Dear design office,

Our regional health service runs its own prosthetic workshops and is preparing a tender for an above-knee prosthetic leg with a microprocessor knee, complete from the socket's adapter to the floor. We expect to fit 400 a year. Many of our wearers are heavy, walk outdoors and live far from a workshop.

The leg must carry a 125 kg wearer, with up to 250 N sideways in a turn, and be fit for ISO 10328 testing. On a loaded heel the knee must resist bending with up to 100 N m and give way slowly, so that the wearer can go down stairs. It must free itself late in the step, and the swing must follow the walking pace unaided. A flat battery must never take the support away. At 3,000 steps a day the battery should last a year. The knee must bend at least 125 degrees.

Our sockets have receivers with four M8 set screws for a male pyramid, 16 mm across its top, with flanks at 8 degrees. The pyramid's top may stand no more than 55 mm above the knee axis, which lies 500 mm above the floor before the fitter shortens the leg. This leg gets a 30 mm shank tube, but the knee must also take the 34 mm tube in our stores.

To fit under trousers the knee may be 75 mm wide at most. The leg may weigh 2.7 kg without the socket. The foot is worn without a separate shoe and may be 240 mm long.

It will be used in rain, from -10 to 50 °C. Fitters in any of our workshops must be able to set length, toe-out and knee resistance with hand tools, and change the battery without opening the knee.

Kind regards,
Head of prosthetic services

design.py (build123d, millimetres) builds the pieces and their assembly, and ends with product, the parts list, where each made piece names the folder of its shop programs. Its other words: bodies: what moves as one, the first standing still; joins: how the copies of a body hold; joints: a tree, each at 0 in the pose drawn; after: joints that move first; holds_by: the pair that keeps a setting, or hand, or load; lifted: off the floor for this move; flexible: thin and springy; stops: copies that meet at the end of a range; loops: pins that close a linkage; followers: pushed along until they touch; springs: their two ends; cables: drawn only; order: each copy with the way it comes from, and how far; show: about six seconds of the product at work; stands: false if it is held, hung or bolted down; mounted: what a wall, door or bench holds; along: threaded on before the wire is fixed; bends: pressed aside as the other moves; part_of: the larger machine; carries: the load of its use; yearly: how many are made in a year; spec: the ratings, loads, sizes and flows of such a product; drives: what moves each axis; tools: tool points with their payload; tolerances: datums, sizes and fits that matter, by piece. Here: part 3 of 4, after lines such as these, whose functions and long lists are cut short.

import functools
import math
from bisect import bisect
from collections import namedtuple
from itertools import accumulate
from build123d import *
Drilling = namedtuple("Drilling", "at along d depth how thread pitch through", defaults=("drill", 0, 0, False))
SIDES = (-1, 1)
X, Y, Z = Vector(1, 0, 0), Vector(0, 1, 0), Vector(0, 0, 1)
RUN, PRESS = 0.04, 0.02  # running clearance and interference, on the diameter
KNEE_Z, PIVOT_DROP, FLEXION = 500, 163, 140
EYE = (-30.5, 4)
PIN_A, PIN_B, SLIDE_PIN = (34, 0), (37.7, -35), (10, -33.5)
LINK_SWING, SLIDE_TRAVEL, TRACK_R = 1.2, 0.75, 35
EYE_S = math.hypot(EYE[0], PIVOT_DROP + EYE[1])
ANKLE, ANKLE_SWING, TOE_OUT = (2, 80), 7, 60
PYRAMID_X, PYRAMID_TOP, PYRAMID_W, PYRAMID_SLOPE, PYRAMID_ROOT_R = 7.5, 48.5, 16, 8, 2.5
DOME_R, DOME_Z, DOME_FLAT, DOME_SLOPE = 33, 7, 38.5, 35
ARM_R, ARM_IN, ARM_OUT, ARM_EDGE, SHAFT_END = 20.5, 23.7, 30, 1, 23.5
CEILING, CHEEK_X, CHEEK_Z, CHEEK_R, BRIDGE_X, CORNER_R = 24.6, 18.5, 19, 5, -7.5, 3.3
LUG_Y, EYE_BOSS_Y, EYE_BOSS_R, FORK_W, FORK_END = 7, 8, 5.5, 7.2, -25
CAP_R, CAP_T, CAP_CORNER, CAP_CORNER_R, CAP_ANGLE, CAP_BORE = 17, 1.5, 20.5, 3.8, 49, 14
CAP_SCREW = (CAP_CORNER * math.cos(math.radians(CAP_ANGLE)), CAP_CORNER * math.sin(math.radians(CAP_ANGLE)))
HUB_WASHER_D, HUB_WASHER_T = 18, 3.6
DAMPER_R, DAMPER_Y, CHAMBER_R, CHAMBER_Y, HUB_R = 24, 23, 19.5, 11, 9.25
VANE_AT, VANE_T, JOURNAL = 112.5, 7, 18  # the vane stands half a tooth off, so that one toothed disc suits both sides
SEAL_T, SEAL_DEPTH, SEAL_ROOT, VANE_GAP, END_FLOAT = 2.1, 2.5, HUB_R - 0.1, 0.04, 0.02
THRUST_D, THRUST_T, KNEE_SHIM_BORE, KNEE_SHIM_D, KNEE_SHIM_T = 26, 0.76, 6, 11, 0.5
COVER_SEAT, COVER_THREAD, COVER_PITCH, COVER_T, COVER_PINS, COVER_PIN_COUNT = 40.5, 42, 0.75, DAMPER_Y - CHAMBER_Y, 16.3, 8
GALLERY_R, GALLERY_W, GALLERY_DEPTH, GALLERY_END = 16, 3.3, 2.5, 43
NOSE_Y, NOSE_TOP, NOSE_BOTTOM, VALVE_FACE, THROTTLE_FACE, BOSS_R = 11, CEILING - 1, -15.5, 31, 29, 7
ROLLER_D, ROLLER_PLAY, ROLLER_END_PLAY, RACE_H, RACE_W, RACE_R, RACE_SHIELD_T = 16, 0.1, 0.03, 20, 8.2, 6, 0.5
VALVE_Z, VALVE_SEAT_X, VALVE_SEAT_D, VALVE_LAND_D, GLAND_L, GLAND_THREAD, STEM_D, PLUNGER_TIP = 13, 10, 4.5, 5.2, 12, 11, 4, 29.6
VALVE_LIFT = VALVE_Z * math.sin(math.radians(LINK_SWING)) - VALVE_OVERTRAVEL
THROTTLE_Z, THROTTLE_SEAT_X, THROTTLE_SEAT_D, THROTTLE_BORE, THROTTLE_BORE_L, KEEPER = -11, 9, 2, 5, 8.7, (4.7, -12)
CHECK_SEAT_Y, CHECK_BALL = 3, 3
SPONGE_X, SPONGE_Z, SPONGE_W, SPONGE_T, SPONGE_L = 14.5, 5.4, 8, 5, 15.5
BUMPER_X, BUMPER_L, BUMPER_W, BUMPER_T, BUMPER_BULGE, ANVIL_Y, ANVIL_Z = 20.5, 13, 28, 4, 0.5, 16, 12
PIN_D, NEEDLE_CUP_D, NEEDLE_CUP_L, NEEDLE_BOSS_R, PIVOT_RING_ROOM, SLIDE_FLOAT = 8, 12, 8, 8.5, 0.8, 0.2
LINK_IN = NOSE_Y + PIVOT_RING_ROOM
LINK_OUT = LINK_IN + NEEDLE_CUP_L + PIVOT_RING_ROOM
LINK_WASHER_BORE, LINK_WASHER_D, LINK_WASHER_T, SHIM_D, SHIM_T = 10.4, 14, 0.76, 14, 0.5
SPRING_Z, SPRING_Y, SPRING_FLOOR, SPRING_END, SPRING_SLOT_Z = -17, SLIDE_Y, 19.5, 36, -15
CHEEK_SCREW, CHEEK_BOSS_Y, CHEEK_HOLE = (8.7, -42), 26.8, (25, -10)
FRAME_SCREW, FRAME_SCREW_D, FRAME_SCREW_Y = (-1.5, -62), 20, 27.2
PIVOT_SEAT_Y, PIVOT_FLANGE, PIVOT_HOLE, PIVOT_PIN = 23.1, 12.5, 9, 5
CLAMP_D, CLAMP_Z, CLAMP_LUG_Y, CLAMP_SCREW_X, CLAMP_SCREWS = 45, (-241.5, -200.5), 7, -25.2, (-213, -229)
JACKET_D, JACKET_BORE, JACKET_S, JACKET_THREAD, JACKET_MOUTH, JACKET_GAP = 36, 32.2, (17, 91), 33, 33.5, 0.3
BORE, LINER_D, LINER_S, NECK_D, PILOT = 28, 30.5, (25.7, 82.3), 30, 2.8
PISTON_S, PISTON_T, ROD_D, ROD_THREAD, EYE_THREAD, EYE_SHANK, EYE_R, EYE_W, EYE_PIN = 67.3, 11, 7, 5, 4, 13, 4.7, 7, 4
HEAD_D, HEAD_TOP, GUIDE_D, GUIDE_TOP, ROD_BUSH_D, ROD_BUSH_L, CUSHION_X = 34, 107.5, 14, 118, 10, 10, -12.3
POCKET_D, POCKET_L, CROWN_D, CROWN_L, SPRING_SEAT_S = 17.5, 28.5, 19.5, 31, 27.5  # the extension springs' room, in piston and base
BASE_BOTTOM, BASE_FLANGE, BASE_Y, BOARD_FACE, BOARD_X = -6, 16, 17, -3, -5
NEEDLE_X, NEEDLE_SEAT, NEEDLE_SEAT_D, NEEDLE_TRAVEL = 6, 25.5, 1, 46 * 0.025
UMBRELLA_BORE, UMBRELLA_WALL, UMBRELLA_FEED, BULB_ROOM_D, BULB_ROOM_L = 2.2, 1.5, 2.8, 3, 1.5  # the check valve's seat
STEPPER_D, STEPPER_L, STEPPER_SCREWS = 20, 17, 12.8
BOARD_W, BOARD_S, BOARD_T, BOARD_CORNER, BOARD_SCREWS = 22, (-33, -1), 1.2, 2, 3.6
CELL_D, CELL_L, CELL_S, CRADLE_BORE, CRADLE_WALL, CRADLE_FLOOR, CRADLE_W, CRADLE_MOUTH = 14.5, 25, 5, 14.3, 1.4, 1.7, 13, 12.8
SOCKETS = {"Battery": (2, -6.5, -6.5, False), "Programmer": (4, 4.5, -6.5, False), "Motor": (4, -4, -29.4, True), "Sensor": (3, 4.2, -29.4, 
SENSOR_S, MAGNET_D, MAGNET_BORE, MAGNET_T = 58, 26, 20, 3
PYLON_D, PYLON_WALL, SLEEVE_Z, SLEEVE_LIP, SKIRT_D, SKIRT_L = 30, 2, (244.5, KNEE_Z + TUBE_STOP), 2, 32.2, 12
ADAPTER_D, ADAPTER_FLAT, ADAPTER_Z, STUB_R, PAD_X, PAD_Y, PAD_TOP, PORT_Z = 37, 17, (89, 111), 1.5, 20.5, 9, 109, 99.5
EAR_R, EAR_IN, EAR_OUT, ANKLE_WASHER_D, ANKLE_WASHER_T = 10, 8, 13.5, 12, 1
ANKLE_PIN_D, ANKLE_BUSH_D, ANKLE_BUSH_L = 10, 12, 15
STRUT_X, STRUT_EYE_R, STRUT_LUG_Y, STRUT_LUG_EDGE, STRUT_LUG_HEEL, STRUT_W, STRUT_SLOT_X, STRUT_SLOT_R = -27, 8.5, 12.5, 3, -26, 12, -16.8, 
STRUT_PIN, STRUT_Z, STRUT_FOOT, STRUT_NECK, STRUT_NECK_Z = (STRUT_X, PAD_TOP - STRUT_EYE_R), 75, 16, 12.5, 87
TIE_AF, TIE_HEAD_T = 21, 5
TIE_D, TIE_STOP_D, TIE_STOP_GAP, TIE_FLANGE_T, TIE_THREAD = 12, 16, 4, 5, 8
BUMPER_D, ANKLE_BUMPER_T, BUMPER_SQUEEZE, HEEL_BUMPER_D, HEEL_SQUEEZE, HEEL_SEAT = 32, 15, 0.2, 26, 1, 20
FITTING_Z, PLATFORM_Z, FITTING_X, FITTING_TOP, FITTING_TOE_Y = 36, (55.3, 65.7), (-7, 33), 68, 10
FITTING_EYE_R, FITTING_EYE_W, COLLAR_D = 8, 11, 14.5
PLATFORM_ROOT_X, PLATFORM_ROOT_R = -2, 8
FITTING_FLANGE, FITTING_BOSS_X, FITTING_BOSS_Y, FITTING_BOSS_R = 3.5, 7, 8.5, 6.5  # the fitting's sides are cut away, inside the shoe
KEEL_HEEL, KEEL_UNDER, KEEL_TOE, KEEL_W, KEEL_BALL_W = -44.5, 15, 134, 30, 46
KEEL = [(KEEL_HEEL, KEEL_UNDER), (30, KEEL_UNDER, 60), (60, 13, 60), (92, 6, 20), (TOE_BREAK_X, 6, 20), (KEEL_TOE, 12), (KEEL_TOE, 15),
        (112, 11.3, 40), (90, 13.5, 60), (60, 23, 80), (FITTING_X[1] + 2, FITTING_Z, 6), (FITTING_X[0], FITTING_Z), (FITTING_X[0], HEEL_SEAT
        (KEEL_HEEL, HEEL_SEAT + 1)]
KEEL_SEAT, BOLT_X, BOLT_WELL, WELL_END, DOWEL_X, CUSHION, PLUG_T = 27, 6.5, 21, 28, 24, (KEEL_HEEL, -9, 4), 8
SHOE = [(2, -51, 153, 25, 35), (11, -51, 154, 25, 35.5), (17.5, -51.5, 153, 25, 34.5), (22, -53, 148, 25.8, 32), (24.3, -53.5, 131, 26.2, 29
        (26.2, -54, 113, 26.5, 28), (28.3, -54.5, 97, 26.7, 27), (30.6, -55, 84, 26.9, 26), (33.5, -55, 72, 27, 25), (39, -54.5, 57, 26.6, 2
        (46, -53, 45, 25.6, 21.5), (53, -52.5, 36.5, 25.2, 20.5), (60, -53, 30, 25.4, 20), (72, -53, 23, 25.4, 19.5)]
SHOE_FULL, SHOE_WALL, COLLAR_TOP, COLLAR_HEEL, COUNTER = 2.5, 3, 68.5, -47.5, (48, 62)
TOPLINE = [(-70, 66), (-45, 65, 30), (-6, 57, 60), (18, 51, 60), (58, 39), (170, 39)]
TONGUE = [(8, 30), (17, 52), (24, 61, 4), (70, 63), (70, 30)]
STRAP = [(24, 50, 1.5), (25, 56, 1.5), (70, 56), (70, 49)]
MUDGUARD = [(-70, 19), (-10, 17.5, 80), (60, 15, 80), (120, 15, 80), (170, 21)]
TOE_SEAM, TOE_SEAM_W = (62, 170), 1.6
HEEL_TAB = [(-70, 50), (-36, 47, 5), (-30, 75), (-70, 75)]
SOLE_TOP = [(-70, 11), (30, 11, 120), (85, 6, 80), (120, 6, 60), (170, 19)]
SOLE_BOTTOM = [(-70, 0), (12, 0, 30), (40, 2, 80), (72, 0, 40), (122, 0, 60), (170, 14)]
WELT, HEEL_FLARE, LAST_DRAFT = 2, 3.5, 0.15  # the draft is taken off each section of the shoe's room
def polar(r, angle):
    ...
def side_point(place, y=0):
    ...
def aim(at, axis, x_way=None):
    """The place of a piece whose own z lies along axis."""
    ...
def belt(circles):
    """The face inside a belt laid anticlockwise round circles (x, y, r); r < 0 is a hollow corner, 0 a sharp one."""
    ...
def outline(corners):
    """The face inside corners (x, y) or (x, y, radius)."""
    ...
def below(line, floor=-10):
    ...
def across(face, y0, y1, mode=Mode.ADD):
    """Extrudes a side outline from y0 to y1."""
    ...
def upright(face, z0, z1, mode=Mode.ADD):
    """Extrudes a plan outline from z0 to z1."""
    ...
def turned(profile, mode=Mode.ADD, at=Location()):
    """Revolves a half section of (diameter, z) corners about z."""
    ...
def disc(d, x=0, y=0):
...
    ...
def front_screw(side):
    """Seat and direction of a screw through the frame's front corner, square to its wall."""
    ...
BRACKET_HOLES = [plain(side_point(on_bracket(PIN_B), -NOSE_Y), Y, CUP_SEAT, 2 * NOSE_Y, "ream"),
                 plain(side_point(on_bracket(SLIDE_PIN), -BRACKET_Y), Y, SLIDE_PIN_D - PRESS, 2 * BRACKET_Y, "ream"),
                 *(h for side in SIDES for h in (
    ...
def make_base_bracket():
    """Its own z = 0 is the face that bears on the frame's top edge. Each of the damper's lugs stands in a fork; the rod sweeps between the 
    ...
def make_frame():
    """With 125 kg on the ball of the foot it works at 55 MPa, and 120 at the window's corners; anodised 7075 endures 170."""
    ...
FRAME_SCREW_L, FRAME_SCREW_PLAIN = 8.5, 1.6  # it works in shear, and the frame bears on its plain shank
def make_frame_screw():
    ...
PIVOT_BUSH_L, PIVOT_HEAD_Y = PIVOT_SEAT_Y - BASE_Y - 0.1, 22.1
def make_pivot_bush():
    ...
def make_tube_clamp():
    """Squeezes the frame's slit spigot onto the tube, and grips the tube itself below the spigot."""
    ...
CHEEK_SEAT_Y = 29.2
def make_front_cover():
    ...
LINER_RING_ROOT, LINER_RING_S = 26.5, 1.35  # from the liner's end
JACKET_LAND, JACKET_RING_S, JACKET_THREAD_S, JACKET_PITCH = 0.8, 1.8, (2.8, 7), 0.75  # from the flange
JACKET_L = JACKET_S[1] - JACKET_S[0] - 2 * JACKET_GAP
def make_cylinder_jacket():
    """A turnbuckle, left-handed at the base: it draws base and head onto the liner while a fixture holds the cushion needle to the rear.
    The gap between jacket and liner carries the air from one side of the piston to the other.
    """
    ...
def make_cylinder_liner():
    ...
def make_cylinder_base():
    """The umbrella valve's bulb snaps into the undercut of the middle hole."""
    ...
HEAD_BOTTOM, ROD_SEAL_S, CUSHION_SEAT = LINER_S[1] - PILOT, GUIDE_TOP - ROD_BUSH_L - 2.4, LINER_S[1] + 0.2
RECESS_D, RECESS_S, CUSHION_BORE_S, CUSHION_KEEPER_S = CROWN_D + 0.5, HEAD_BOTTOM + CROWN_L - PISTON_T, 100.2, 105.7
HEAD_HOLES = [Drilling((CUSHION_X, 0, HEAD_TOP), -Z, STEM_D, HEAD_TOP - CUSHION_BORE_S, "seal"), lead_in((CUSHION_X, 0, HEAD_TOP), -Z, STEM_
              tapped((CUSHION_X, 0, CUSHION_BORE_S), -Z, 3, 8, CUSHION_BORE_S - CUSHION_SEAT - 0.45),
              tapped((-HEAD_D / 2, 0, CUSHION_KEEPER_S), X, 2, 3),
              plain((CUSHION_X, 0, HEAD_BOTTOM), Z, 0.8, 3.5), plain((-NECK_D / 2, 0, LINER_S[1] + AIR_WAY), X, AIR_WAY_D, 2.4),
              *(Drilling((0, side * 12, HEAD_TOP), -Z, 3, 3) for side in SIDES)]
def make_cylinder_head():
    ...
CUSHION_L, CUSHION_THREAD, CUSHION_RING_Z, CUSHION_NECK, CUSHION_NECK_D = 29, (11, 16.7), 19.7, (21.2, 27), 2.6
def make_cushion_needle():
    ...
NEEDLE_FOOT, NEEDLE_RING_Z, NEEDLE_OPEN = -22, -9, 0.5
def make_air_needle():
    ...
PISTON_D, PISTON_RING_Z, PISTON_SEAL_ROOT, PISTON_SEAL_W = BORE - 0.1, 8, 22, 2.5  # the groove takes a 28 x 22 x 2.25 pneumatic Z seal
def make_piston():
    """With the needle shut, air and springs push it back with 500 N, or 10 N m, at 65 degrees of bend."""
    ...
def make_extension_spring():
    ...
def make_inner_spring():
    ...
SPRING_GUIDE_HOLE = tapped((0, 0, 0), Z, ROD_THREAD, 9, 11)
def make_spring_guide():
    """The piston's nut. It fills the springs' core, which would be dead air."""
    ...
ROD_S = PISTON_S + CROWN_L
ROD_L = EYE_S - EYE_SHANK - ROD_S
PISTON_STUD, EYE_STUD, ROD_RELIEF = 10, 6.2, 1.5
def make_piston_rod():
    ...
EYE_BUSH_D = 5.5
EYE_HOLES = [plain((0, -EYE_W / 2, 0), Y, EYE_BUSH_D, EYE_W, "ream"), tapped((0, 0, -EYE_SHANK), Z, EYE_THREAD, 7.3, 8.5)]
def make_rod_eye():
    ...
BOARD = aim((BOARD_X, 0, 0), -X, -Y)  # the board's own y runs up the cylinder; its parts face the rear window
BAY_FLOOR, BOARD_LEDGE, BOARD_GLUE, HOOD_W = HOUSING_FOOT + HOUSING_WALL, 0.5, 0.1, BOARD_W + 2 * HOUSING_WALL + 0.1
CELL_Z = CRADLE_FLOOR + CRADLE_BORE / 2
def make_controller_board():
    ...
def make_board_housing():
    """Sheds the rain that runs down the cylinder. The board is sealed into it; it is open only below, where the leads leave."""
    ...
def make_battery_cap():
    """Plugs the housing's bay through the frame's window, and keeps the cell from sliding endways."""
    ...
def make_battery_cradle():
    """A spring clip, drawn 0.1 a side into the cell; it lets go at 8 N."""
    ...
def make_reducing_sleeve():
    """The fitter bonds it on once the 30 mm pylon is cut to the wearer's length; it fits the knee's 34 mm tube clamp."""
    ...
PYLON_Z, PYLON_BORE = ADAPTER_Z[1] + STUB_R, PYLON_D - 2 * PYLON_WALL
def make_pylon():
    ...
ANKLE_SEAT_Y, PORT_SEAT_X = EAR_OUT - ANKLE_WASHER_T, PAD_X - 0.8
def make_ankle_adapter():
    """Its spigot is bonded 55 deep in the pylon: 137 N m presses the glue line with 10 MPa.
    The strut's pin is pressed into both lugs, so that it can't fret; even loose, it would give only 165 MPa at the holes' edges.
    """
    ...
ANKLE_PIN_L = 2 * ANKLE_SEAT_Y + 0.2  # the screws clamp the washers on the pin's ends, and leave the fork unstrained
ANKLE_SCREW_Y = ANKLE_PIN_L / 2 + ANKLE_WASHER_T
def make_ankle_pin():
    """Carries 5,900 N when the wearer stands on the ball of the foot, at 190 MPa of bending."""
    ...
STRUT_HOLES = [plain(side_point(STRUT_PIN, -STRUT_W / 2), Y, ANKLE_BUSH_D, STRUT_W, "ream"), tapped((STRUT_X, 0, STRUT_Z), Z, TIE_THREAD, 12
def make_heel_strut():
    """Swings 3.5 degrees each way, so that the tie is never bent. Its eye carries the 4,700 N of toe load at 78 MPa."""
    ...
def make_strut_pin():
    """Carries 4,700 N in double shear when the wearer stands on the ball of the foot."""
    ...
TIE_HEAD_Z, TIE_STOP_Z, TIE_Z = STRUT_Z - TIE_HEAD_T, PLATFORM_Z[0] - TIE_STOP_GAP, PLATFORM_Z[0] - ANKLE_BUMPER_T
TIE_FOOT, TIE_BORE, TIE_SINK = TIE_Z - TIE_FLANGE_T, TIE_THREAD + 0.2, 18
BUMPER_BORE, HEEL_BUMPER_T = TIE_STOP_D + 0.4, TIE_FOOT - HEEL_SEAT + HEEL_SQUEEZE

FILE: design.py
TIE_SLEEVE = [(TIE_BORE, TIE_STOP_Z), (TIE_D - 0.6, TIE_STOP_Z), (TIE_D, TIE_STOP_Z + 0.3), (TIE_D, TIE_HEAD_Z), (TIE_AF, TIE_HEAD_Z),
              (TIE_AF + 4, TIE_HEAD_Z + 1.2), (TIE_AF + 4, STRUT_Z - 1.2), (TIE_AF, STRUT_Z), (TIE_BORE, STRUT_Z)]
TIE_WASHER = [(TIE_SINK, TIE_FOOT), (BUMPER_D - 1, TIE_FOOT), (BUMPER_D, TIE_FOOT + 0.5), (BUMPER_D, TIE_Z), (TIE_STOP_D, TIE_Z, 0.8),
              (TIE_STOP_D, TIE_STOP_Z), (TIE_BORE, TIE_STOP_Z), (TIE_BORE, TIE_FOOT + (TIE_SINK - TIE_BORE) / 2)]


def make_tie_sleeve():
    """Slides in the foot fitting's platform; its head is the hard stop with the toe down."""
    with BuildPart() as part:
        turned(TIE_SLEEVE)
        upright(hexagon(TIE_AF), TIE_STOP_Z, STRUT_Z, Mode.INTERSECT)
    return part.part


def make_tie_washer():
    """Lies between the two bumpers; its boss is the hard stop with the toe up."""
    with BuildPart() as part:
        turned(TIE_WASHER)
    return part.part


def make_ankle_bumper():
    """The toe bumper, 95 Shore A, drawn at its free length: 8 MPa and 16% under 125 kg on the ball of the foot."""
    return ring(BUMPER_BORE, BUMPER_D, ANKLE_BUMPER_T + BUMPER_SQUEEZE)


def make_heel_bumper():
    """80 Shore A, drawn at its free length: 800 N on the heel lets the foot down 4 degrees, 1,230 N all 7."""
    with BuildPart() as part:
        upright(disc(HEEL_BUMPER_D), 0, HEEL_BUMPER_T)
    return part.part


FITTING_HOLES = [plain(side_point(ANKLE, 0.1 - EAR_IN), Y, ANKLE_BUSH_D, 2 * EAR_IN - 0.2, "ream"),
                 tapped((BOLT_X, 0, FITTING_Z), Z, 10, 16.5, 19), Drilling((DOWEL_X, 0, FITTING_Z), Z, 4 - PRESS, 6, "ream"),
                 plain((STRUT_X, 0, PLATFORM_Z[0]), Z, TIE_D + 0.8, PLATFORM_Z[1] - PLATFORM_Z[0])]


def make_foot_fitting():
    """Steel at 38 HRC, since its slim eye takes all the foot's sideways moment and twist.

    To save weight its web is as thin as the eye, with bosses for tie and foot bolt; one flange runs from the bumper's seat to the keel's.
    """
    (x, z), r, half, (rear, front) = ANKLE, FITTING_EYE_R, BUMPER_D / 2, FITTING_X
    with BuildPart() as part:
        across(outline([(STRUT_X - half, PLATFORM_Z[0]), (PLATFORM_ROOT_X, PLATFORM_Z[0], PLATFORM_ROOT_R), (rear, FITTING_Z), (front, FITTING_Z),
                        (front, FITTING_Z + 6, 3), (x + 13, 50, 8), (x + 12, FITTING_TOP), (rear - 3, FITTING_TOP), (rear - 7, PLATFORM_Z[1], 8),
                        (STRUT_X - half, PLATFORM_Z[1])]), -half, half)
        toe = [(front - 6, side * (FITTING_TOE_Y - 6), 6) for side in SIDES]
        upright(belt([(STRUT_X, 0, half), *toe]), 0, 100, Mode.INTERSECT)
        upper, lower = PLATFORM_Z[0] + FITTING_FLANGE, FITTING_Z + FITTING_FLANGE
        tie_boss, throat, bolt_boss = STRUT_X + FITTING_BOSS_X, BOLT_X - FITTING_BOSS_X, BOLT_X + FITTING_BOSS_X
        bosses = outline([(STRUT_X - half, upper), (throat, upper, PLATFORM_ROOT_R + FITTING_FLANGE), (throat, lower, FITTING_BOSS_R), (front, lower),
                          (front, FITTING_TOP), (STRUT_X - half, FITTING_TOP)])
        web = outline([(tie_boss, upper, CORNER_R), (bolt_boss, upper), (bolt_boss, lower, CORNER_R), (front, lower), (front, FITTING_TOP),
                       (tie_boss, FITTING_TOP)])
        for side in SIDES:
            across(bosses, side * FITTING_BOSS_Y, side * half, Mode.SUBTRACT)
            across(web, side * FITTING_EYE_W / 2, side * half, Mode.SUBTRACT)
        across(outline([(x - 11.5, FITTING_TOP - 1), (x + 11.5, FITTING_TOP - 1), (x + 11.5, FITTING_TOP), (x + r, FITTING_TOP, CORNER_R),
                        (x + r, z + r, r), (x - r, z + r, r), (x - r, FITTING_TOP, CORNER_R), (x - 11.5, FITTING_TOP)]),
               -FITTING_EYE_W / 2, FITTING_EYE_W / 2)
        across(disc(COLLAR_D, *ANKLE), 0.1 - EAR_IN, EAR_IN - 0.1)
        drill(*FITTING_HOLES)
    return part.part


KEEL_HOLES = [*(plain((x, 0, KEEL_SEAT), Z, d, FITTING_Z - KEEL_SEAT) for x, d in ((BOLT_X, 10.5), (DOWEL_X, 4.1))),
              Drilling((STRUT_X, 0, HEEL_SEAT + 1), -Z, HEEL_BUMPER_D + 0.5, 1, "flat")]


def keel_plan():
    half = [(KEEL_HEEL, KEEL_W / 2, 13), (FITTING_X[1] + 5, KEEL_W / 2, 40), (90, KEEL_BALL_W / 2, 40), (KEEL_TOE, KEEL_BALL_W / 2, 22)]
    return outline([*half, *((x, -y, r) for x, y, r in half[::-1])])


def make_keel():
    """Works at 105 MPa under 125 kg on the ball of the foot. The foot bolt's 25 kN keeps its seat shut."""
    with BuildPart() as part:
        across(outline(KEEL), -KEEL_BALL_W / 2, KEEL_BALL_W / 2)
        upright(keel_plan(), 0, 50, Mode.INTERSECT)
        upright(belt([(x, 0, BOLT_WELL / 2) for x in (BOLT_X, WELL_END)]), 0, KEEL_SEAT, Mode.SUBTRACT)
        drill(*KEEL_HOLES)
    return part.part


def make_heel_cushion():
    with BuildPart() as part:
        upright(outline([(CUSHION[0], -KEEL_W / 2, 13), (CUSHION[1], -KEEL_W / 2, 3), (CUSHION[1], KEEL_W / 2, 3), (CUSHION[0], KEEL_W / 2, 13)]),
                0, CUSHION[2])
    return part.part


def layer(body, face):
    with BuildPart() as part:
        add(body)
        across(face, -60, 60, Mode.INTERSECT)
    return part.part


@functools.cache
def shell_outside():
    """The shoe as a solid: collar and tongue inside the upper, with its strap, mudguard, toe seam and heel tab."""
    with BuildPart() as part:
        add(layer(shoe_body(-1.4, COLLAR_HEEL), box(-70, 170, 30, COLLAR_TOP)))
        add(layer(shoe_body(-0.6), outline(TONGUE)))
        add(layer(shoe_body(), below(TOPLINE, 4)))
        add(layer(shoe_body(0.5), outline(STRAP) - below(TOPLINE)))
        with BuildPart(mode=Mode.PRIVATE) as welts:
            across(below(MUDGUARD, 4), -60, 60)
            upright(box(*TOE_SEAM, -TOE_SEAM_W / 2, TOE_SEAM_W / 2), 10, TOPLINE[-1][1])
            add(shoe_body(0.5), mode=Mode.INTERSECT)
        add(welts.part)
        add(layer(shoe_body(0.5), outline(HEEL_TAB) & Pos(0, 0.5) * below(TOPLINE)))
    return part.part


def shell_room():
    return shoe_body(-SHOE_WALL - 0.8, COLLAR_HEEL + 2.4, True)


def make_foot_shell():
    with BuildPart() as part:
        add(shell_outside())
        across(below(SOLE_TOP), -60, 60, Mode.SUBTRACT)
        add(shell_room(), mode=Mode.SUBTRACT)
    return part.part


def sole_plan(z, grow):
    _, heel, toe, heel_half, ball_half = SHOE[1]
    return shoe_section(z, shoe_half(heel - HEEL_FLARE - grow, toe + grow, heel_half + grow, ball_half + grow))


@functools.cache
def sole_body():
    return Solid.make_loft([sole_plan(z, WELT + grow) for z, grow in ((-1, -1.6), (3, -0.3), (7, 0.1), (11, 0.3), (15, 0.4))])


def make_sole():
    with BuildPart() as part:
        add(sole_body())
        across(outline([*SOLE_TOP, *SOLE_BOTTOM[::-1]]), -60, 60, Mode.INTERSECT)
        upright(disc(BOLT_WELL, BOLT_X), -1, KEEL_UNDER, Mode.SUBTRACT)  # for the foot bolt
    return part.part

PLUG_DRAIN = plain((0, 0, PLUG_T), -Z, 3, PLUG_T)


def make_sole_plug():
    """Closes the way to the foot bolt, but for a drain."""
    with BuildPart() as part:
        upright(disc(BOLT_WELL + 0.6), 0, PLUG_T)
        drill(PLUG_DRAIN)
    return part.part


# ---------------------------------------------------------------- bought parts

def screw(d, length, head, key, top):
    """head: its corners (diameter, z) from the shank out and up; the hexagon socket goes down from top."""
    with BuildPart() as part:
        turned([(0, -length), (0.78 * d, -length), (d, 0.12 * d - length), *head, (0, top)])
        upright(hexagon(key), top - 0.45 * d, top, Mode.SUBTRACT)
    return part.part


KEYS = {2: 1.3, 2.5: 1.5, 3: 2, 4: 2.5, 5: 3, 8: 5}


def cap_screw(d, length):
    head, key = {2.5: (4.5, 2), 4: (7, 3), 10: (16, 8)}[d]
    return screw(d, length, [(d, 0), (head, 0), (head, 0.9 * d), (0.9 * head, d)], key, d)


def button_screw(d, length):
    head = {2.5: 4.7, 3: 5.7, 4: 7.6, 5: 9.5}[d]
    return screw(d, length, [(d, 0), (head, 0), (head, 0.08 * d), (0.72 * head, 0.55 * d, 0.7 * d), (0.4 * head, 0.55 * d)], KEYS[d], 0.55 * d)


def sunk_screw(d, length):
    return screw(d, length, [(d, -0.62 * d), (2.24 * d, 0)], KEYS[d], 0)


def set_screw(d, length):
    return screw(d, length, [(d, 0)], d / 2, 0)


VALVE_SCREW_L, VALVE_BALL, VALVE_BALL_OUT = 13, 3, 0.8


def make_valve_screw():
    """A ball plunger, set so that its ball gives a little with the rollers on their stop: the valve's seat never stops the linkage.

    Its 27 N shuts the valve against spring, seal and 9 bar in the oil, which the oil would reach at 130 C.
    """
    with BuildPart() as part:
        add(set_screw(6, VALVE_SCREW_L))
        with Locations((0, 0, VALVE_BALL / 2 - VALVE_BALL_OUT - VALVE_SCREW_L)):
            Sphere(VALVE_BALL / 2)
    return part.part


def make_pivot_screw():
    shoulder = PIVOT_HEAD_Y - BASE_Y
    return screw(4, shoulder + 6, [(4, -shoulder), (PIVOT_PIN - 0.02, -shoulder), (PIVOT_PIN - 0.02, 0), (7, 0), (7, 2.7), (6.4, 3)], 3, 3)


def dowel(d, length):
    with BuildPart() as part:
        turned([(0, 0), (0.9 * d, 0), (d, 0.12 * d), (d, length - 0.12 * d), (0.9 * d, length), (0, length)])
    return part.part


def o_ring(bore, cord):
    with BuildPart() as part:
        Torus((bore + cord) / 2, cord / 2)
    return part.part


def make_vane_cord():
    x, y = CHAMBER_R - SEAL_CORD_IN, CHAMBER_Y - SEAL_CORD_IN
    with BuildPart() as part:
        with BuildLine() as path:
            FilletPolyline((SEAL_ROOT, -y), (x, -y), (x, y), (SEAL_ROOT, y), radius=SEAL_CORD_BEND)
        with BuildSketch(Plane((SEAL_ROOT, -y, 0), z_dir=X)):
            Circle(SEAL_CORD / 2)
        sweep(path=path.line)
    return part.part


def prism(face, length):
    with BuildPart() as part:
        upright(face, 0, length)
    return part.part


def back_up_ring(bore, d, length):
    with BuildPart() as part:
        add(ring(bore, d, length))
        upright(box(0, d, -0.1, 0.1), 0, length, Mode.SUBTRACT)
    return part.part


def make_ball():
    with BuildPart() as part:
        Sphere(CHECK_BALL / 2)
    return part.part


def make_clip():
    with BuildPart() as part:
        upright(disc(CLIP_D) - disc(CLIP_GROOVE) - outline([(0, -2.6), (2.4, -2.6), (6.5, -4), (6.5, 4), (2.4, 2.6), (0, 2.6)]), 0, CLIP_T)
    return part.part


def make_shaft_seal():
    with BuildPart() as part:
        turned([(JOURNAL - 0.1, 0), (JOURNAL + 1.9, 0), (SHAFT_SEAL_D + 0.5, 0.6), (SHAFT_SEAL_D + 0.5, 1.4), (JOURNAL + 1.9, 2), (JOURNAL - 0.1, 2)])
    return part.part


def make_piston_seal():
    half = [(PISTON_SEAL_ROOT - 0.4, 0.4), (PISTON_SEAL_ROOT + 1, 1.125), (PISTON_SEAL_ROOT + 2, 0.4), (BORE - 2, 1.125),
            (BORE - 0.8, 1.125), (BORE + 0.3, 0.3)]
    with BuildPart() as part:
        turned([*half, *((d, -z) for d, z in half[::-1])])
    return part.part


def make_umbrella_valve():
    stem, bulb, tip = UMBRELLA_BORE - 0.1, BULB_ROOM_D - 0.1, 0.1 - UMBRELLA_WALL - BULB_ROOM_L
    with BuildPart() as part:
        turned([(0, tip), (1.7, tip), (bulb, tip + 1), (bulb, -UMBRELLA_WALL), (stem, -UMBRELLA_WALL), (stem, 0), (8.4, 0), (8.4, 0.25), (2.5, 0.8),
                (0, 0.8)])
    return part.part


STEPPER_EAR_T, STEPPER_ROD_D = 1.2, 3


def make_stepper():
    with BuildPart() as part:
        turned([(0, 2), (7.9, 2), (7.9, 0), (STEPPER_D, 0), (STEPPER_D, 1 - STEPPER_L), (STEPPER_D - 2, -STEPPER_L), (12, -STEPPER_L),
                (12, -STEPPER_L - 4), (8, -STEPPER_L - 4), (8, -STEPPER_L - 10), (0, -STEPPER_L - 10)])
        upright(belt([(0, -STEPPER_SCREWS, 2.7), (0, 0, 8), (0, STEPPER_SCREWS, 2.7), (0, 0, 8)]), -STEPPER_EAR_T, 0)
        drill(Drilling((0, 0, 2), -Z, STEPPER_ROD_D + 0.06, 22, "flat"),
              *(plain((0, side * STEPPER_SCREWS, 0), -Z, 2.8, STEPPER_EAR_T) for side in SIDES))
    return part.part


NEEDLE_S = NEEDLE_SEAT - NEEDLE_OPEN
STEPPER_ROD_L = 24


def make_stepper_rod():
    with BuildPart() as part:
        turned([(0, 3.5), (2, 3.5), (2, 0), (STEPPER_ROD_D, 0), (STEPPER_ROD_D, -STEPPER_ROD_L), (0, -STEPPER_ROD_L)])
    return part.part


SOCKET_H, SOCKET_T, SOCKET_BACK = 6.3, 2.9, 1.7  # with its plug in


def socket(name):
    poles, _, _, from_side = SOCKETS[name]
    with BuildPart() as part:
        if from_side:
            upright(box(-poles / 2 - 1, poles / 2 + 1, SOCKET_BACK - SOCKET_H, SOCKET_BACK), 0, SOCKET_T)
        else:
            upright(box(-poles / 2 - 1, poles / 2 + 1, -SOCKET_T / 2, SOCKET_T / 2), 0, SOCKET_H)
    return part.part


def make_stride_sensor():
    with BuildPart() as part:
        upright(box(-2.5, 2.5, JACKET_D / 2 - 1, JACKET_D / 2 + 2.4, 0.5), -7, 7)
        upright(disc(JACKET_D + 0.1), -7, 7, Mode.SUBTRACT)
    return part.part


def on_side(place, y, side):
    """On the -y or +y side of the knee, with its own z pointing outward."""
    return KNEE * aim(side_point(place, side * y), Y * side)


def on_board(name):
    return CYLINDER * BOARD * Pos(*SOCKETS[name][1:3], BOARD_T)


AXIS = (0, 0)
VALVE = KNEE * aim((VALVE_SEAT_X, 0, VALVE_Z), X)
PLUNGER_AT = VALVE * Pos(0, 0, VALVE_LIFT)
VALVE_GLAND = KNEE * aim((VALVE_FACE - GLAND_L, 0, VALVE_Z), X)
THROTTLE_AT = KNEE * aim((THROTTLE_SEAT_X, 0, THROTTLE_Z), X)
VANE = KNEE * aim((0, 0, 0), -Y, VANE_WAY)
CUSHION_AT = CYLINDER * Pos(CUSHION_X, 0, CUSHION_SEAT)
NEEDLE_AT = CYLINDER * Pos(NEEDLE_X, 0, NEEDLE_S)
STEPPER = CYLINDER * Pos(NEEDLE_X, 0, BASE_BOTTOM)
CRADLE_AT = CYLINDER * BOARD * Pos(0, CELL_S, BAY_FLOOR)
TIE_AT = FOOT * Pos(STRUT_X, 0, 0)
RACES = [KNEE * aim(side_point(SLIDE_PIN, side * RACE_Y) + SLIDE_WAY * SLIDE_TRAVEL / 2, Y * side, -SLIDE_WAY * side) for side in SIDES]
PIVOT_RINGS = [(PIN_A, NOSE_Y), (PIN_B, NOSE_Y), (PIN_A, LINK_OUT - PIVOT_RING_ROOM)]
NEEDLE_CUPS = [(PIN_A, LINK_IN), (PIN_B, NOSE_Y - NEEDLE_CUP_L), (SLIDE_PIN, ROLLER_Y)]
SEAL_RING_Z, BACK_UP_Z = SEAL_GROOVE_Z + 1, SEAL_GROOVE_Z + SEAL_GROOVE_W - BACK_UP_T

if __name__ == "__main__":
    toothed_disc, side_cap, hub_washer, damper_cover = make_toothed_disc(), make_side_cap(), make_hub_washer(), make_damper_cover()
    link_pin, link_spring, needle_cup, clip = make_link_pin(), make_link_spring(), ring(PIN_D + 0.01, NEEDLE_CUP_D, NEEDLE_CUP_L), make_clip()
    slide_race, slide_roller, slide_pin = make_slide_race(), make_slide_roller(), make_slide_pin()
    frame_screw, pivot_bush, pivot_screw, clamp_screw = make_frame_screw(), make_pivot_bush(), make_pivot_screw(), cap_screw(4, 12)
    hub_screw, small_screw, front_screws, spring_screw = sunk_screw(5, 30), button_screw(2.5, 6), button_screw(4, 6), set_screw(6, 6)
    shaft_bush, shaft_seal, thrust_washer = make_shaft_bush(), make_shaft_seal(), make_thrust_washer()
    knee_shim = ring(KNEE_SHIM_BORE, KNEE_SHIM_D, KNEE_SHIM_T)
    sponge, slide_keeper, ankle_washer = prism(sponge_outline(0.02), SPONGE_L), button_screw(2.5, 4), ring(5.3, ANKLE_WASHER_D, ANKLE_WASHER_T)
    link_washer, link_shim, pivot_ring, race_shield = make_link_washer(), ring(PIN_D + 0.05, SHIM_D, SHIM_T), o_ring(PIN_D, 1), make_race_shield()
    cover_ring, cover_back_up = o_ring(COVER_RING_ROOT, 1.5), back_up_ring(COVER_RING_ROOT, COVER_SEAT, BACK_UP_T)
    stem_ring, jacket_ring, liner_ring = o_ring(2.2, 1), o_ring(31, 1.5), o_ring(LINER_RING_ROOT, 1)
    stepper_screw, board_screw, ankle_screw = cap_screw(2.5, 6), sunk_screw(2, 8), button_screw(5, 8)
    assembly = Compound(children=[
        KNEE * make_knee_plate(),  # Knee plate-1
        KNEE * Pos(PYRAMID_X, 0, DOME_FLAT) * make_pyramid(),  # Pyramid-1
        VANE * make_vane_shaft(),  # Vane shaft-1
        VANE * aim((0, -SEAL_SHEET / 2, 0), Y) * make_vane_seal(),  # Vane seal-1
        VANE * aim((0, 0, 0), Y) * make_vane_cord(),  # Vane seal cord-1
        *[on_side(AXIS, SOCKET_FLOOR, side) * knee_shim for side in SIDES],  # Knee shim
        *[KNEE * aim(Y * side * DISC_Y, Y * side, X if side < 0 else side_point(polar(1, 45))) * toothed_disc for side in SIDES],  # Toothed disc
        *[KNEE * aim((0, side * ARM_OUT, 0), Y * side, side_point(CAP_SCREW)) * side_cap for side in SIDES],  # Side cap
        *[on_side(AXIS, ARM_OUT, side) * hub_washer for side in SIDES],  # Hub washer
        *[on_side(AXIS, ARM_OUT + HUB_WASHER_T, side) * hub_screw for side in SIDES],  # Hub screw with thread lock
        *[on_side(CAP_SCREW, ARM_OUT + CAP_T, side) * small_screw for side in SIDES],  # Side cap screw with locking patch
        on_side(EYE, -EYE_BOSS_Y, 1) * dowel(EYE_PIN, 2 * EYE_BOSS_Y),  # Eye pin-1
        KNEE * make_damper_body(),  # Damper body-1
        *[on_side(AXIS, CHAMBER_Y, side) * damper_cover for side in SIDES],  # Damper cover with thread lock
        *[on_side(AXIS, CHAMBER_Y + SEAL_RING_Z, side) * cover_ring for side in SIDES],  # Cover O-ring
        *[on_side(AXIS, CHAMBER_Y + BACK_UP_Z, side) * cover_back_up for side in SIDES],  # Cover back-up ring
        *[on_side(AXIS, CHAMBER_Y + BEARING_L + 0.1, side) * shaft_seal for side in SIDES],  # Shaft seal
        *[on_side(AXIS, CHAMBER_Y, side) * shaft_bush for side in SIDES],  # Shaft bush
        *[on_side(AXIS, DAMPER_Y, side) * thrust_washer for side in SIDES],  # Thrust washer
        KNEE * Pos(0, 0, -SEAL_SHEET / 2) * make_partition_seal(),  # Partition seal-1
        on_side((SEAL_ROOT + SEAL_CORD_IN, 0), -CHAMBER_Y - 0.1, 1) * prism(disc(SEAL_CORD), 2 * CHAMBER_Y + 0.2),  # Partition seal cord-1
        PLUNGER_AT * make_valve_plunger(),  # Valve plunger-1
        VALVE * make_valve_spring(),  # Valve spring-1
        VALVE_GLAND * make_valve_gland(),  # Valve gland with thread lock-1
        VALVE_GLAND * Pos(0, 0, SEAL_RING_Z) * o_ring(GLAND_RING_ROOT, 1.5),  # Gland O-ring-1
        VALVE_GLAND * Pos(0, 0, BACK_UP_Z) * back_up_ring(GLAND_RING_ROOT, 9, BACK_UP_T),  # Gland back-up ring-1
        PLUNGER_AT * Pos(0, 0, PLUNGER_RING_Z) * stem_ring,  # Stem O-ring-1
        PLUNGER_AT * Pos(0, 0, PLUNGER_RING_Z + RING_W / 2) * back_up_ring(RING_ROOT, STEM_D - 0.02, STEM_BACK_UP),  # Stem back-up ring-1
        THROTTLE_AT * make_throttle_needle(),  # Throttle needle-1
        THROTTLE_AT * Pos(0, 0, THROTTLE_RING_Z) * o_ring(3.2, 1),  # Throttle O-ring-1
        KNEE * aim((THROTTLE_FACE, *KEEPER), X) * button_screw(3, 6),  # Throttle keeper with thread lock-1
        KNEE * Pos(GALLERY_R, CHECK_BALL_Y, 0) * make_ball(),  # Check ball-1
        on_side((GALLERY_R, 0), -CHAMBER_Y, 1) * make_check_spring(),  # Check spring-1
        *[on_side((SPONGE_X, side * SPONGE_Z), SPONGE_FLOOR, 1) * sponge for side in SIDES],  # Oil compensator
        KNEE * Pos(0, 0, DAMPER_R - 0.2) * set_screw(4, 4),  # Filler plug with thread lock-1
        KNEE * Pos(BUMPER_X, 0, CEILING - BUMPER_T) * make_extension_bumper(),  # Extension bumper-1
        KNEE * make_front_link(),  # Front link-1
        *[on_side(pin, y, side) * needle_cup for pin, y in NEEDLE_CUPS for side in SIDES],  # Needle bearing
        *[on_side(pin, NOSE_Y, side) * link_washer for pin in (PIN_A, PIN_B) for side in SIDES],  # Link washer
        *[on_side(pin, y + PIVOT_RING_ROOM / 2, side) * pivot_ring for pin, y in PIVOT_RINGS for side in SIDES],  # Pivot O-ring
        *[on_side(pin, -LINK_OUT - 0.03, 1) * link_pin for pin in (PIN_A, PIN_B)],  # Link pin
        *[on_side(pin, LINK_OUT + 0.02, 1) * link_shim for pin in (PIN_A, PIN_B)],  # Link shim
        *[on_side(pin, LINK_OUT + SHIM_T + 0.04, 1) * clip for pin in (PIN_A, PIN_B)],  # Link clip
        PLUNGER_AT * Pos(0, 0, PLUNGER_L + VALVE_BALL_OUT + VALVE_SCREW_L) * make_valve_screw(),  # Valve screw with thread lock-1
        *[KNEE * aim((SPRING_FLOOR, side * SPRING_Y, SPRING_Z), X) * link_spring for side in SIDES],  # Link spring
        *[KNEE * aim((SPRING_END + 6, side * SPRING_Y, SPRING_Z), X) * spring_screw for side in SIDES],  # Spring screw with locking patch
        *[place * slide_race for place in RACES],  # Slide race
        *[place * Pos(0, 0, z) * race_shield for z in (-RACE_SHIELD_T, RACE_W) for place in RACES],  # Race shield
        *[on_side(SLIDE_PIN, ROLLER_Y, side) * slide_roller for side in SIDES],  # Slide roller
        *[on_side(SLIDE_PIN, SLIDE_HEAD_Y, side) * slide_pin for side in SIDES],  # Slide pin
        *[on_side(SLIDE_KEEPER, SLIDE_KEEPER_Y, side) * slide_keeper for side in SIDES],  # Slide keeper with thread lock
        KNEE * BRACKET * make_base_bracket(),  # Base bracket-1
        KNEE * make_frame(),  # Frame-1
        *[on_side(FRAME_SCREW, FRAME_SCREW_Y, side) * frame_screw for side in SIDES],  # Frame screw with thread lock
        *[KNEE * aim(at, -inward) * front_screws for at, inward in map(front_screw, SIDES)],  # Front screw with thread lock
        *[on_side((0, -PIVOT_DROP), PIVOT_SEAT_Y, side) * pivot_bush for side in SIDES],  # Pivot bush
        KNEE * make_tube_clamp(),  # Tube clamp-1
        *[on_side((CLAMP_SCREW_X, z), CLAMP_LUG_Y - 0.5, -1) * clamp_screw for z in CLAMP_SCREWS],  # Clamp screw with locking patch
        KNEE * make_front_cover(),  # Front cover-1
        *[on_side(CHEEK_SCREW, CHEEK_SEAT_Y, side) * small_screw for side in SIDES],  # Cover screw with locking patch
        CYLINDER * make_cylinder_base(),  # Cylinder base-1
        CYLINDER * Pos(0, 0, JACKET_S[0] + JACKET_GAP) * make_cylinder_jacket(),  # Cylinder jacket with thread lock-1
        CYLINDER * Pos(0, 0, LINER_S[0]) * make_cylinder_liner(),  # Cylinder liner-1
        CYLINDER * make_cylinder_head(),  # Cylinder head-1
        *[CYLINDER * Pos(0, 0, s) * jacket_ring for s in (JACKET_S[0] + JACKET_RING_S, JACKET_S[1] - JACKET_RING_S)],  # Jacket O-ring
        *[CYLINDER * Pos(0, 0, s) * liner_ring for s in (LINER_S[0] + LINER_RING_S, LINER_S[1] - LINER_RING_S)],  # Liner O-ring
        CYLINDER * Pos(0, 0, ROD_SEAL_S + 1.2) * o_ring(6.9, 1.8),  # Rod O-ring-1
        CYLINDER * Pos(0, 0, GUIDE_TOP - ROD_BUSH_L) * ring(ROD_D + 0.02, ROD_BUSH_D, ROD_BUSH_L),  # Rod bush-1
        CUSHION_AT * make_cushion_needle(),  # Cushion needle-1
        CUSHION_AT * Pos(0, 0, CUSHION_RING_Z) * stem_ring,  # Stem O-ring-2
        CYLINDER * aim((CUSHION_X - CUSHION_NECK_D / 2 - 3.1, 0, CUSHION_KEEPER_S), -X) * set_screw(2, 3),  # Cushion keeper with thread lock-1
        CYLINDER * Pos(0, 0, SPRING_SEAT_S) * make_umbrella_valve(),  # Umbrella valve-1
        *[CYLINDER * aim((0, side * PIVOT_HEAD_Y, 0), Y * side) * pivot_screw for side in SIDES],  # Pivot screw with thread lock
        CYLINDER * Pos(0, 0, PISTON_S) * make_piston(),  # Piston-1
        CYLINDER * Pos(0, 0, PISTON_S + PISTON_RING_Z) * make_piston_seal(),  # Piston seal-1
        CYLINDER * aim((0, 0, PISTON_S + POCKET_L), -Z) * make_spring_guide(),  # Spring guide-1
        CYLINDER * Pos(0, 0, SPRING_SEAT_S) * make_extension_spring(),  # Extension spring-1
        CYLINDER * Pos(0, 0, SPRING_SEAT_S) * make_inner_spring(),  # Inner spring-1
        CYLINDER * Pos(0, 0, PISTON_S) * ring(MAGNET_BORE, MAGNET_D, MAGNET_T),  # Piston magnet-1
        CYLINDER * Pos(0, 0, ROD_S) * make_piston_rod(),  # Piston rod with thread lock-1
        CYLINDER * Pos(0, 0, EYE_S) * make_rod_eye(),  # Rod eye-1
        on_side(EYE, -3, 1) * ring(EYE_PIN + 0.03, EYE_BUSH_D, 6),  # Eye bush-1
        NEEDLE_AT * make_air_needle(),  # Air needle-1
        NEEDLE_AT * Pos(0, 0, NEEDLE_RING_Z) * stem_ring,  # Stem O-ring-3
        NEEDLE_AT * Pos(0, 0, NEEDLE_FOOT) * make_stepper_rod(),  # Stepper rod-1
        STEPPER * make_stepper(),  # Stepper-1
        *[STEPPER * aim((0, side * STEPPER_SCREWS, -STEPPER_EAR_T), -Z) * stepper_screw for side in SIDES],  # Stepper screw with locking patch
        CYLINDER * BOARD * make_controller_board(),  # Controller board-1
        on_board("Battery") * socket("Battery"),  # Battery socket-1
        on_board("Programmer") * socket("Programmer"),  # Programmer socket-1
        on_board("Motor") * socket("Motor"),  # Motor socket-1
        on_board("Sensor") * socket("Sensor"),  # Sensor socket-1
        CYLINDER * BOARD * make_board_housing(),  # Board housing-1
        CRADLE_AT * make_battery_cradle(),  # Battery cradle-1
        *[CRADLE_AT * Pos(side * BOARD_SCREWS, 0, CRADLE_FLOOR - 0.15) * board_screw for side in SIDES],  # Board screw with locking patch
        CRADLE_AT * aim((-CELL_L / 2, 0, CELL_Z), X) * dowel(CELL_D, CELL_L),  # Battery-1
        CYLINDER * BOARD * make_battery_cap(),  # Battery cap-1
        CYLINDER * Pos(0, 0, SENSOR_S) * Rot(Z=180) * make_stride_sensor(),  # Stride sensor-1
        Pos(0, 0, SLEEVE_Z[0]) * make_reducing_sleeve(),  # Reducing sleeve-1
        FOOT * Pos(0, 0, PYLON_Z) * make_pylon(),  # Pylon-1
        FOOT * make_ankle_adapter(),  # Ankle adapter-1
        FOOT * aim((PORT_SEAT_X, 0, PORT_Z), X) * ankle_screw,  # Ankle screw with thread lock-1
        *[FOOT * aim(side_point(ANKLE, side * ANKLE_SCREW_Y), Y * side) * ankle_screw for side in SIDES],  # Ankle screw with thread lock
        *[FOOT * aim(side_point(ANKLE, side * ANKLE_PIN_L / 2), Y * side) * ankle_washer for side in SIDES],  # Ankle washer
        FOOT * aim(side_point(ANKLE, -ANKLE_PIN_L / 2), Y) * make_ankle_pin(),  # Ankle pin-1
        FOOT * make_heel_strut(),  # Heel strut-1
        FOOT * aim(side_point(STRUT_PIN, -STRUT_LUG_Y), Y) * make_strut_pin(),  # Strut pin-1
        FOOT * aim(side_point(STRUT_PIN, -STRUT_W / 2), Y) * ring(ANKLE_PIN_D + RUN, ANKLE_BUSH_D, STRUT_W),  # Strut bush-1
        TIE_AT * make_tie_sleeve(),  # Tie sleeve-1
        TIE_AT * make_tie_washer(),  # Tie washer-1
        TIE_AT * aim((0, 0, TIE_FOOT + 0.04), -Z) * sunk_screw(TIE_THREAD, 50),  # Tie bolt with thread lock-1
        TIE_AT * Pos(0, 0, TIE_Z - BUMPER_SQUEEZE / 2) * make_ankle_bumper(),  # Ankle bumper-1
        TIE_AT * Pos(0, 0, HEEL_SEAT) * make_heel_bumper(),  # Heel bumper-1
        FOOT * make_foot_fitting(),  # Foot fitting-1
        FOOT * aim(side_point(ANKLE, -ANKLE_BUSH_L / 2), Y) * ring(ANKLE_PIN_D + RUN, ANKLE_BUSH_D, ANKLE_BUSH_L),  # Ankle bush-1
        FOOT * make_keel(),  # Keel-1
        FOOT * Pos(DOWEL_X, 0, FITTING_Z - 7) * dowel(4, 12),  # Keel dowel-1
        FOOT * Pos(BOLT_X, 0, KEEL_SEAT - 2) * ring(10.5, 20, 2),  # Foot washer-1
        FOOT * aim((BOLT_X, 0, KEEL_SEAT - 2), -Z) * cap_screw(10, 25),  # Foot bolt with thread lock-1

        FOOT * Pos(0, 0, KEEL_UNDER - CUSHION[2]) * make_heel_cushion(),  # Heel cushion-1
        FOOT * make_foot_shell(),  # Foot shell-1
        FOOT * make_sole(),  # Sole-1
        FOOT * Pos(BOLT_X, 0, 1) * make_sole_plug(),  # Sole plug-1
    ])


def listed(vector):
    return [round(v, 4) for v in Vector(vector)]


def knee_point(place, y=0):
    return listed(within(KNEE, side_point(place, y)))


def both(*names):
    return [f"{name}-{k}" for name in names for k in (1, 2)]


def one(*names):
    return [f"{name}-1" for name in names]


def put(copies, direction=None, travel=30):
    step = {"put": [copies] if isinstance(copies, str) else copies}
    return step if direction is None else {**step, "from": listed(direction), "travel": travel}


def from_sides(name, travel=30, first=1, frame=KNEE):
    return [put(f"{name}-{first + k}", way(frame, Y * side), travel) for k, side in enumerate(SIDES)]


def link_washers(first):
    """Each goes in with its O-ring inside it."""
    return [step for k in (first, first + 1) for step in (
        group(f"washer {k}", put(f"Link washer-{k}"), put(f"Pivot O-ring-{k}", Y, 5)), put(f"@washer {k}", X, 20))]


def group(name, *steps):
    return {"group": name, "steps": list(steps)}


def made(name, material, finish, **more):
    return {name: {"folder": name.split(" with ")[0].lower().replace(" ", "_"), "material": material, "finish": finish, **more}}


def thread(d, pitch, start, end, male=True):
    return {"male": male, "d": d, "pitch": pitch, "from": listed(start), "to": listed(end)}


def threads(holes):
    return [thread(h.d, h.pitch, h.at, Vector(h.at) + h.along * h.thread, False) for h in holes if h.thread]


def lead(frame, *points):
    return [["cylinder", listed(within(frame, at)), listed(way(frame, Vector(heading).normalized()))] for at, heading in points]


def pose(seconds, knee=0, link=0, ankle=0, toe_out=0, needle=0):
    return {"move": {"knee": knee, "sensing link": link, "ankle": ankle, "toe-out": toe_out, "air needle": needle}, "seconds": seconds}


def plug_point(name):
    _, x, y, from_side = SOCKETS[name]
    return within(BOARD, (x, y + SOCKET_BACK - SOCKET_H, BOARD_T + SOCKET_T / 2) if from_side else (x, y, BOARD_T + SOCKET_H))


ALLOY, STAINLESS = "aluminium 7075-T6", "stainless steel 303"
BLACK, DARK, GREY, BRIGHT = "#121214 anodised", "#3a3a3c anodised", "#77777a anodised", "stainless steel"
UP, AHEAD = way(CYLINDER, Z), way(CYLINDER, X)
TOE, ACROSS = way(FOOT, X), way(FOOT, Y)
LOCKED, PATCHED = " with thread lock", " with locking patch"  # a nylon patch suits plastics, and screws that are set again

product = {
    "name": "Above-knee prosthetic leg with hybrid microprocessor knee",
    "yearly": 400,
    "pieces": {
        **made("Knee plate", ALLOY, BLACK, threads=threads(PLATE_HOLES)),
        **made("Pyramid", "stainless steel 420", BRIGHT),
        **made("Vane shaft", "case-hardening steel 16MnCr5", "steel"),
        **made("Vane seal", "PTFE", "white plastic"),
        **made("Partition seal", "PTFE", "white plastic"),
        **made("Toothed disc", "alloy steel 42CrMo4", "blackened steel"),
        **made("Side cap", "aluminium 6061-T6", BLACK),
        **made("Hub washer", STAINLESS, BRIGHT),
        **made("Damper body", ALLOY, BLACK,
               threads=[*threads(DAMPER_HOLES),
                        *(thread(COVER_THREAD, COVER_PITCH, Y * side * DAMPER_Y, Y * side * COVER_BORE[-2][1], False) for side in SIDES)]),
        **made("Damper cover" + LOCKED, ALLOY, BLACK, threads=[thread(COVER_THREAD, COVER_PITCH, Z * COVER_THREAD_Z, Z * COVER_T)]),
        **made("Shaft bush", "phosphor bronze", "bronze"),
        **made("Thrust washer", "acetal (POM)", "black plastic"),
        **made("Valve plunger", "stainless steel 420", BRIGHT),
        **made("Valve gland" + LOCKED, "brass C360", "brass", threads=[thread(GLAND_THREAD, 1, Z * GLAND_THREAD_Z, Z * GLAND_L)]),
        **made("Throttle needle", STAINLESS, BRIGHT, threads=[thread(4, 0.5, *(Z * s for s in THROTTLE_THREAD))]),
        **made("Valve spring", "spring steel", "steel"),
        **made("Check spring", "spring steel", "steel"),
        **made("Link spring", "stainless steel 304", BRIGHT),
        **made("Extension bumper", "TPU", "black rubber"),
        **made("Front link", ALLOY, BLACK),
        **made("Link pin", "case-hardening steel 16MnCr5", "nickel"),
        **made("Link washer", "acetal (POM)", "black plastic"),
        **made("Slide race", "wear steel 450 HB", "nickel"),
        **made("Race shield", "PTFE", "black plastic"),
        **made("Slide roller", "stainless steel 420", BRIGHT),
        **made("Slide pin", "case-hardening steel 16MnCr5", "nickel"),
        **made("Base bracket", ALLOY, BLACK, threads=threads(BRACKET_HOLES)),
        **made("Frame", ALLOY, BLACK),
        **made("Frame screw" + LOCKED, STAINLESS, BRIGHT, threads=[thread(10, 1, Z * -FRAME_SCREW_PLAIN, Z * -FRAME_SCREW_L)]),
        **made("Pivot bush", "phosphor bronze", "nickel"),
        **made("Tube clamp", ALLOY, BLACK),
        **made("Front cover", "ASA", "#101012 plastic"),
        **made("Cylinder base", "aluminium 6061-T6", BLACK,
               threads=[thread(JACKET_THREAD, JACKET_PITCH, *(Z * (JACKET_S[0] + s) for s in JACKET_THREAD_S))]),
        **made("Cylinder jacket" + LOCKED, "aluminium 6061-T6", BLACK,
               threads=[thread(JACKET_THREAD, JACKET_PITCH, Z * a, Z * b, False) for a, b in ((2.5, 8), (JACKET_L - 2.5, JACKET_L - 8))]),
        **made("Cylinder liner", "aluminium 6061-T6", GREY),
        **made("Cylinder head", "aluminium 6061-T6", BLACK,
               threads=[*threads(HEAD_HOLES), thread(JACKET_THREAD, JACKET_PITCH, *(Z * (JACKET_S[1] - s) for s in JACKET_THREAD_S))]),
        **made("Cushion needle", "brass C360", "nickel", threads=[thread(3, 0.5, *(Z * s for s in CUSHION_THREAD))]),
        **made("Air needle", "brass C360", "brass"),
        **made("Piston", "aluminium 6061-T6", GREY),
        **made("Spring guide", "aluminium 6061-T6", GREY, threads=threads([SPRING_GUIDE_HOLE])),
        **made("Extension spring", "spring steel", "steel"),
        **made("Inner spring", "spring steel", "steel"),
        **made("Piston rod" + LOCKED, STAINLESS, BRIGHT,
               threads=[thread(ROD_THREAD, 0.8, Z * -ROD_RELIEF, Z * -PISTON_STUD),
                        thread(EYE_THREAD, 0.7, Z * (ROD_L + ROD_RELIEF), Z * (ROD_L + EYE_STUD))]),
        **made("Rod eye", ALLOY, "aluminium", threads=threads(EYE_HOLES)),
        **made("Controller board", "FR4", "green plastic"),
        **made("Board housing", "ASA", "black plastic"),
        **made("Battery cradle", "PETG", "black plastic", flexible=True),
        **made("Battery cap", "rubber EPDM", "black rubber"),
        **made("Reducing sleeve", ALLOY, "aluminium"),
        **made("Pylon", ALLOY, DARK),
        **made("Ankle adapter", ALLOY, BLACK),
        **made("Ankle pin", "stainless steel 420", BRIGHT),
        **made("Heel strut", "alloy steel 42CrMo4", "#77777a zinc steel", threads=threads(STRUT_HOLES)),
        **made("Strut pin", "stainless steel 420", BRIGHT),
        **made("Tie sleeve", STAINLESS, BRIGHT),
        **made("Tie washer", STAINLESS, BRIGHT),
        **made("Ankle bumper", "TPU", "black rubber"),
        **made("Heel bumper", "TPU", "black rubber"),
        **made("Foot fitting", "alloy steel 42CrMo4", "nickel"),
        **made("Keel", ALLOY, "aluminium"),
        **made("Heel cushion", "foam", "grey plastic"),
        **made("Foot shell", "rubber CR", "#1a1a1c plastic"),
        **made("Sole", "rubber CR", "black rubber"),
        **made("Sole plug", "rubber CR", "black rubber"),
        "Hub screw" + LOCKED: {"bought": "ISO10642 M5x30", "finish": "blackened steel"},
        "Side cap screw" + PATCHED: {"bought": "ISO7380 M2.5x6", "finish": "blackened steel"},
        "Cover screw" + PATCHED: {"bought": "ISO7380 M2.5x6", "finish": "blackened steel"},
        "Front screw" + LOCKED: {"bought": "ISO7380 M4x6", "finish": BRIGHT},
        "Clamp screw" + PATCHED: {"bought": "ISO4762 M4x12", "finish": BRIGHT},
        "Valve screw" + LOCKED: {"bought": "ball plunger M6 x 13, 26 to 50 N over 0.8 mm", "material": "stainless steel 304", "finish": BRIGHT,
                                 "grams": 1.9, "threads": [thread(6, 1, Z * 0, Z * -VALVE_SCREW_L)]},
        "Slide keeper" + LOCKED: {"bought": "ISO7380 M2.5x4", "finish": BRIGHT},
        "Throttle keeper" + LOCKED: {"bought": "ISO7380 M3x6", "finish": BRIGHT},
        "Cushion keeper" + LOCKED: {"bought": "ISO4026 M2x3", "finish": "blackened steel"},
        "Spring screw" + PATCHED: {"bought": "ISO4026 M6x6", "finish": BRIGHT},
        "Filler plug" + LOCKED: {"bought": "ISO4026 M4x4", "finish": BRIGHT},
        "Stepper screw" + PATCHED: {"bought": "ISO4762 M2.5x6", "finish": BRIGHT},
        "Board screw" + PATCHED: {"bought": "ISO10642 M2x8", "finish": BRIGHT},
        "Ankle screw" + LOCKED: {"bought": "ISO7380 M5x8", "finish": BRIGHT},
        "Ankle washer": {"bought": "plain washer 5.3 x 12 x 1, NF E25-514 M", "material": "stainless steel 304", "finish": BRIGHT, "grams": 0.7},
        "Tie bolt" + LOCKED: {"bought": "ISO10642 M8x50", "finish": "zinc steel"},
        "Foot bolt" + LOCKED: {"bought": "ISO4762 M10x25", "finish": BRIGHT},
        "Foot washer": {"bought": "ISO7089 M10", "finish": BRIGHT},
        "Pivot screw" + LOCKED: {"bought": "shoulder screw 5 x 5, M4, head 7 x 3", "material": "stainless steel 304", "finish": BRIGHT, "grams": 2.2,
                                 "threads": [thread(4, 0.7, Z * (BASE_Y - PIVOT_HEAD_Y), Z * (BASE_Y - PIVOT_HEAD_Y - 6))]},
        "Eye pin": {"bought": "ISO2338 4x16"},
        "Keel dowel": {"bought": "ISO2338 4x12"},
        "Link clip": {"bought": "DIN6799 6", "finish": BRIGHT},
        "Link shim": {"bought": "shim ring DIN 988 8 x 14 x 0.5", "material": "stainless steel 304", "finish": BRIGHT, "grams": 0.4},
        "Knee shim": {"bought": "precision shim pack 6 x 11, made up to 0.3 to 0.7 in steps of 0.01", "material": "stainless spring steel 301",
                      "finish": BRIGHT, "grams": 0.26},
        "Pivot O-ring": {"bought": "ORING 8x1", "material": "rubber NBR"},
        **{f"{name} seal cord": {"bought": f"NBR 70 O-ring cord 1.5, {length} long", "material": "rubber NBR", "finish": "black rubber",
                                 "grams": grams}
           for name, length, grams in (("Vane", 34.5, 0.08), ("Partition", 22.2, 0.05))},
        "Check ball": {"bought": "BALL 3"},
        "Cover O-ring": {"bought": "ORING 38x1.5", "material": "rubber NBR"},
        "Gland O-ring": {"bought": "ORING 6.5x1.5", "material": "rubber NBR"},
        "Stem O-ring": {"bought": "ORING 2.2x1", "material": "rubber NBR"},
        "Throttle O-ring": {"bought": "ORING 3.2x1", "material": "rubber NBR"},
        **{f"{name} back-up ring": {"bought": f"PTFE back-up ring {size}, scarf cut", "material": "PTFE", "finish": "white plastic", "grams": grams,
                                    "flexible": True}
           for name, size, grams in (("Cover", "38 x 40.5 x 0.8", 0.3), ("Gland", "6.5 x 9 x 0.8", 0.05), ("Stem", "2.25 x 4 x 0.5", 0.01))},
        "Jacket O-ring": {"bought": "ORING 31x1.5", "material": "rubber NBR"},
        "Liner O-ring": {"bought": "ORING 26.5x1", "material": "rubber NBR"},
        "Rod O-ring": {"bought": "ORING 6.9x1.8", "material": "rubber NBR"},
        "Piston seal": {"bought": "low-friction pneumatic piston seal, double-acting Z section, 28 x 22 x 2.25", "material": "rubber NBR",
                        "finish": "black rubber", "grams": 0.5},
        "Shaft seal": {"bought": "rotary rod seal, PTFE ring on an NBR O-ring, ISO 7425-2 housing 18 x 22.9 x 2.2, 400 bar", "material": "rubber NBR",
                       "finish": "black rubber", "grams": 0.4},
        "Oil compensator": {"bought": "closed-cell NBR sponge strip 5 x 8, 15.5 long", "material": "foam", "finish": "black rubber", "grams": 0.1},
        "Umbrella valve": {"bought": "umbrella check valve 8.4, snap-in stem for a 2.2 hole in a 1.5 wall", "material": "rubber NBR",
                           "finish": "black rubber", "grams": 0.05},
        "Needle bearing": {"bought": "drawn-cup needle bearing HN0808, full complement, greased, 8 x 12 x 8", "material": "bearing steel 100Cr6",
                           "finish": "steel", "grams": 3},
        "Strut bush": {"bought": "wrapped bush lined with PTFE fabric, 10 x 12 x 12", "material": "phosphor bronze", "finish": "bronze",
                       "grams": 2.8},
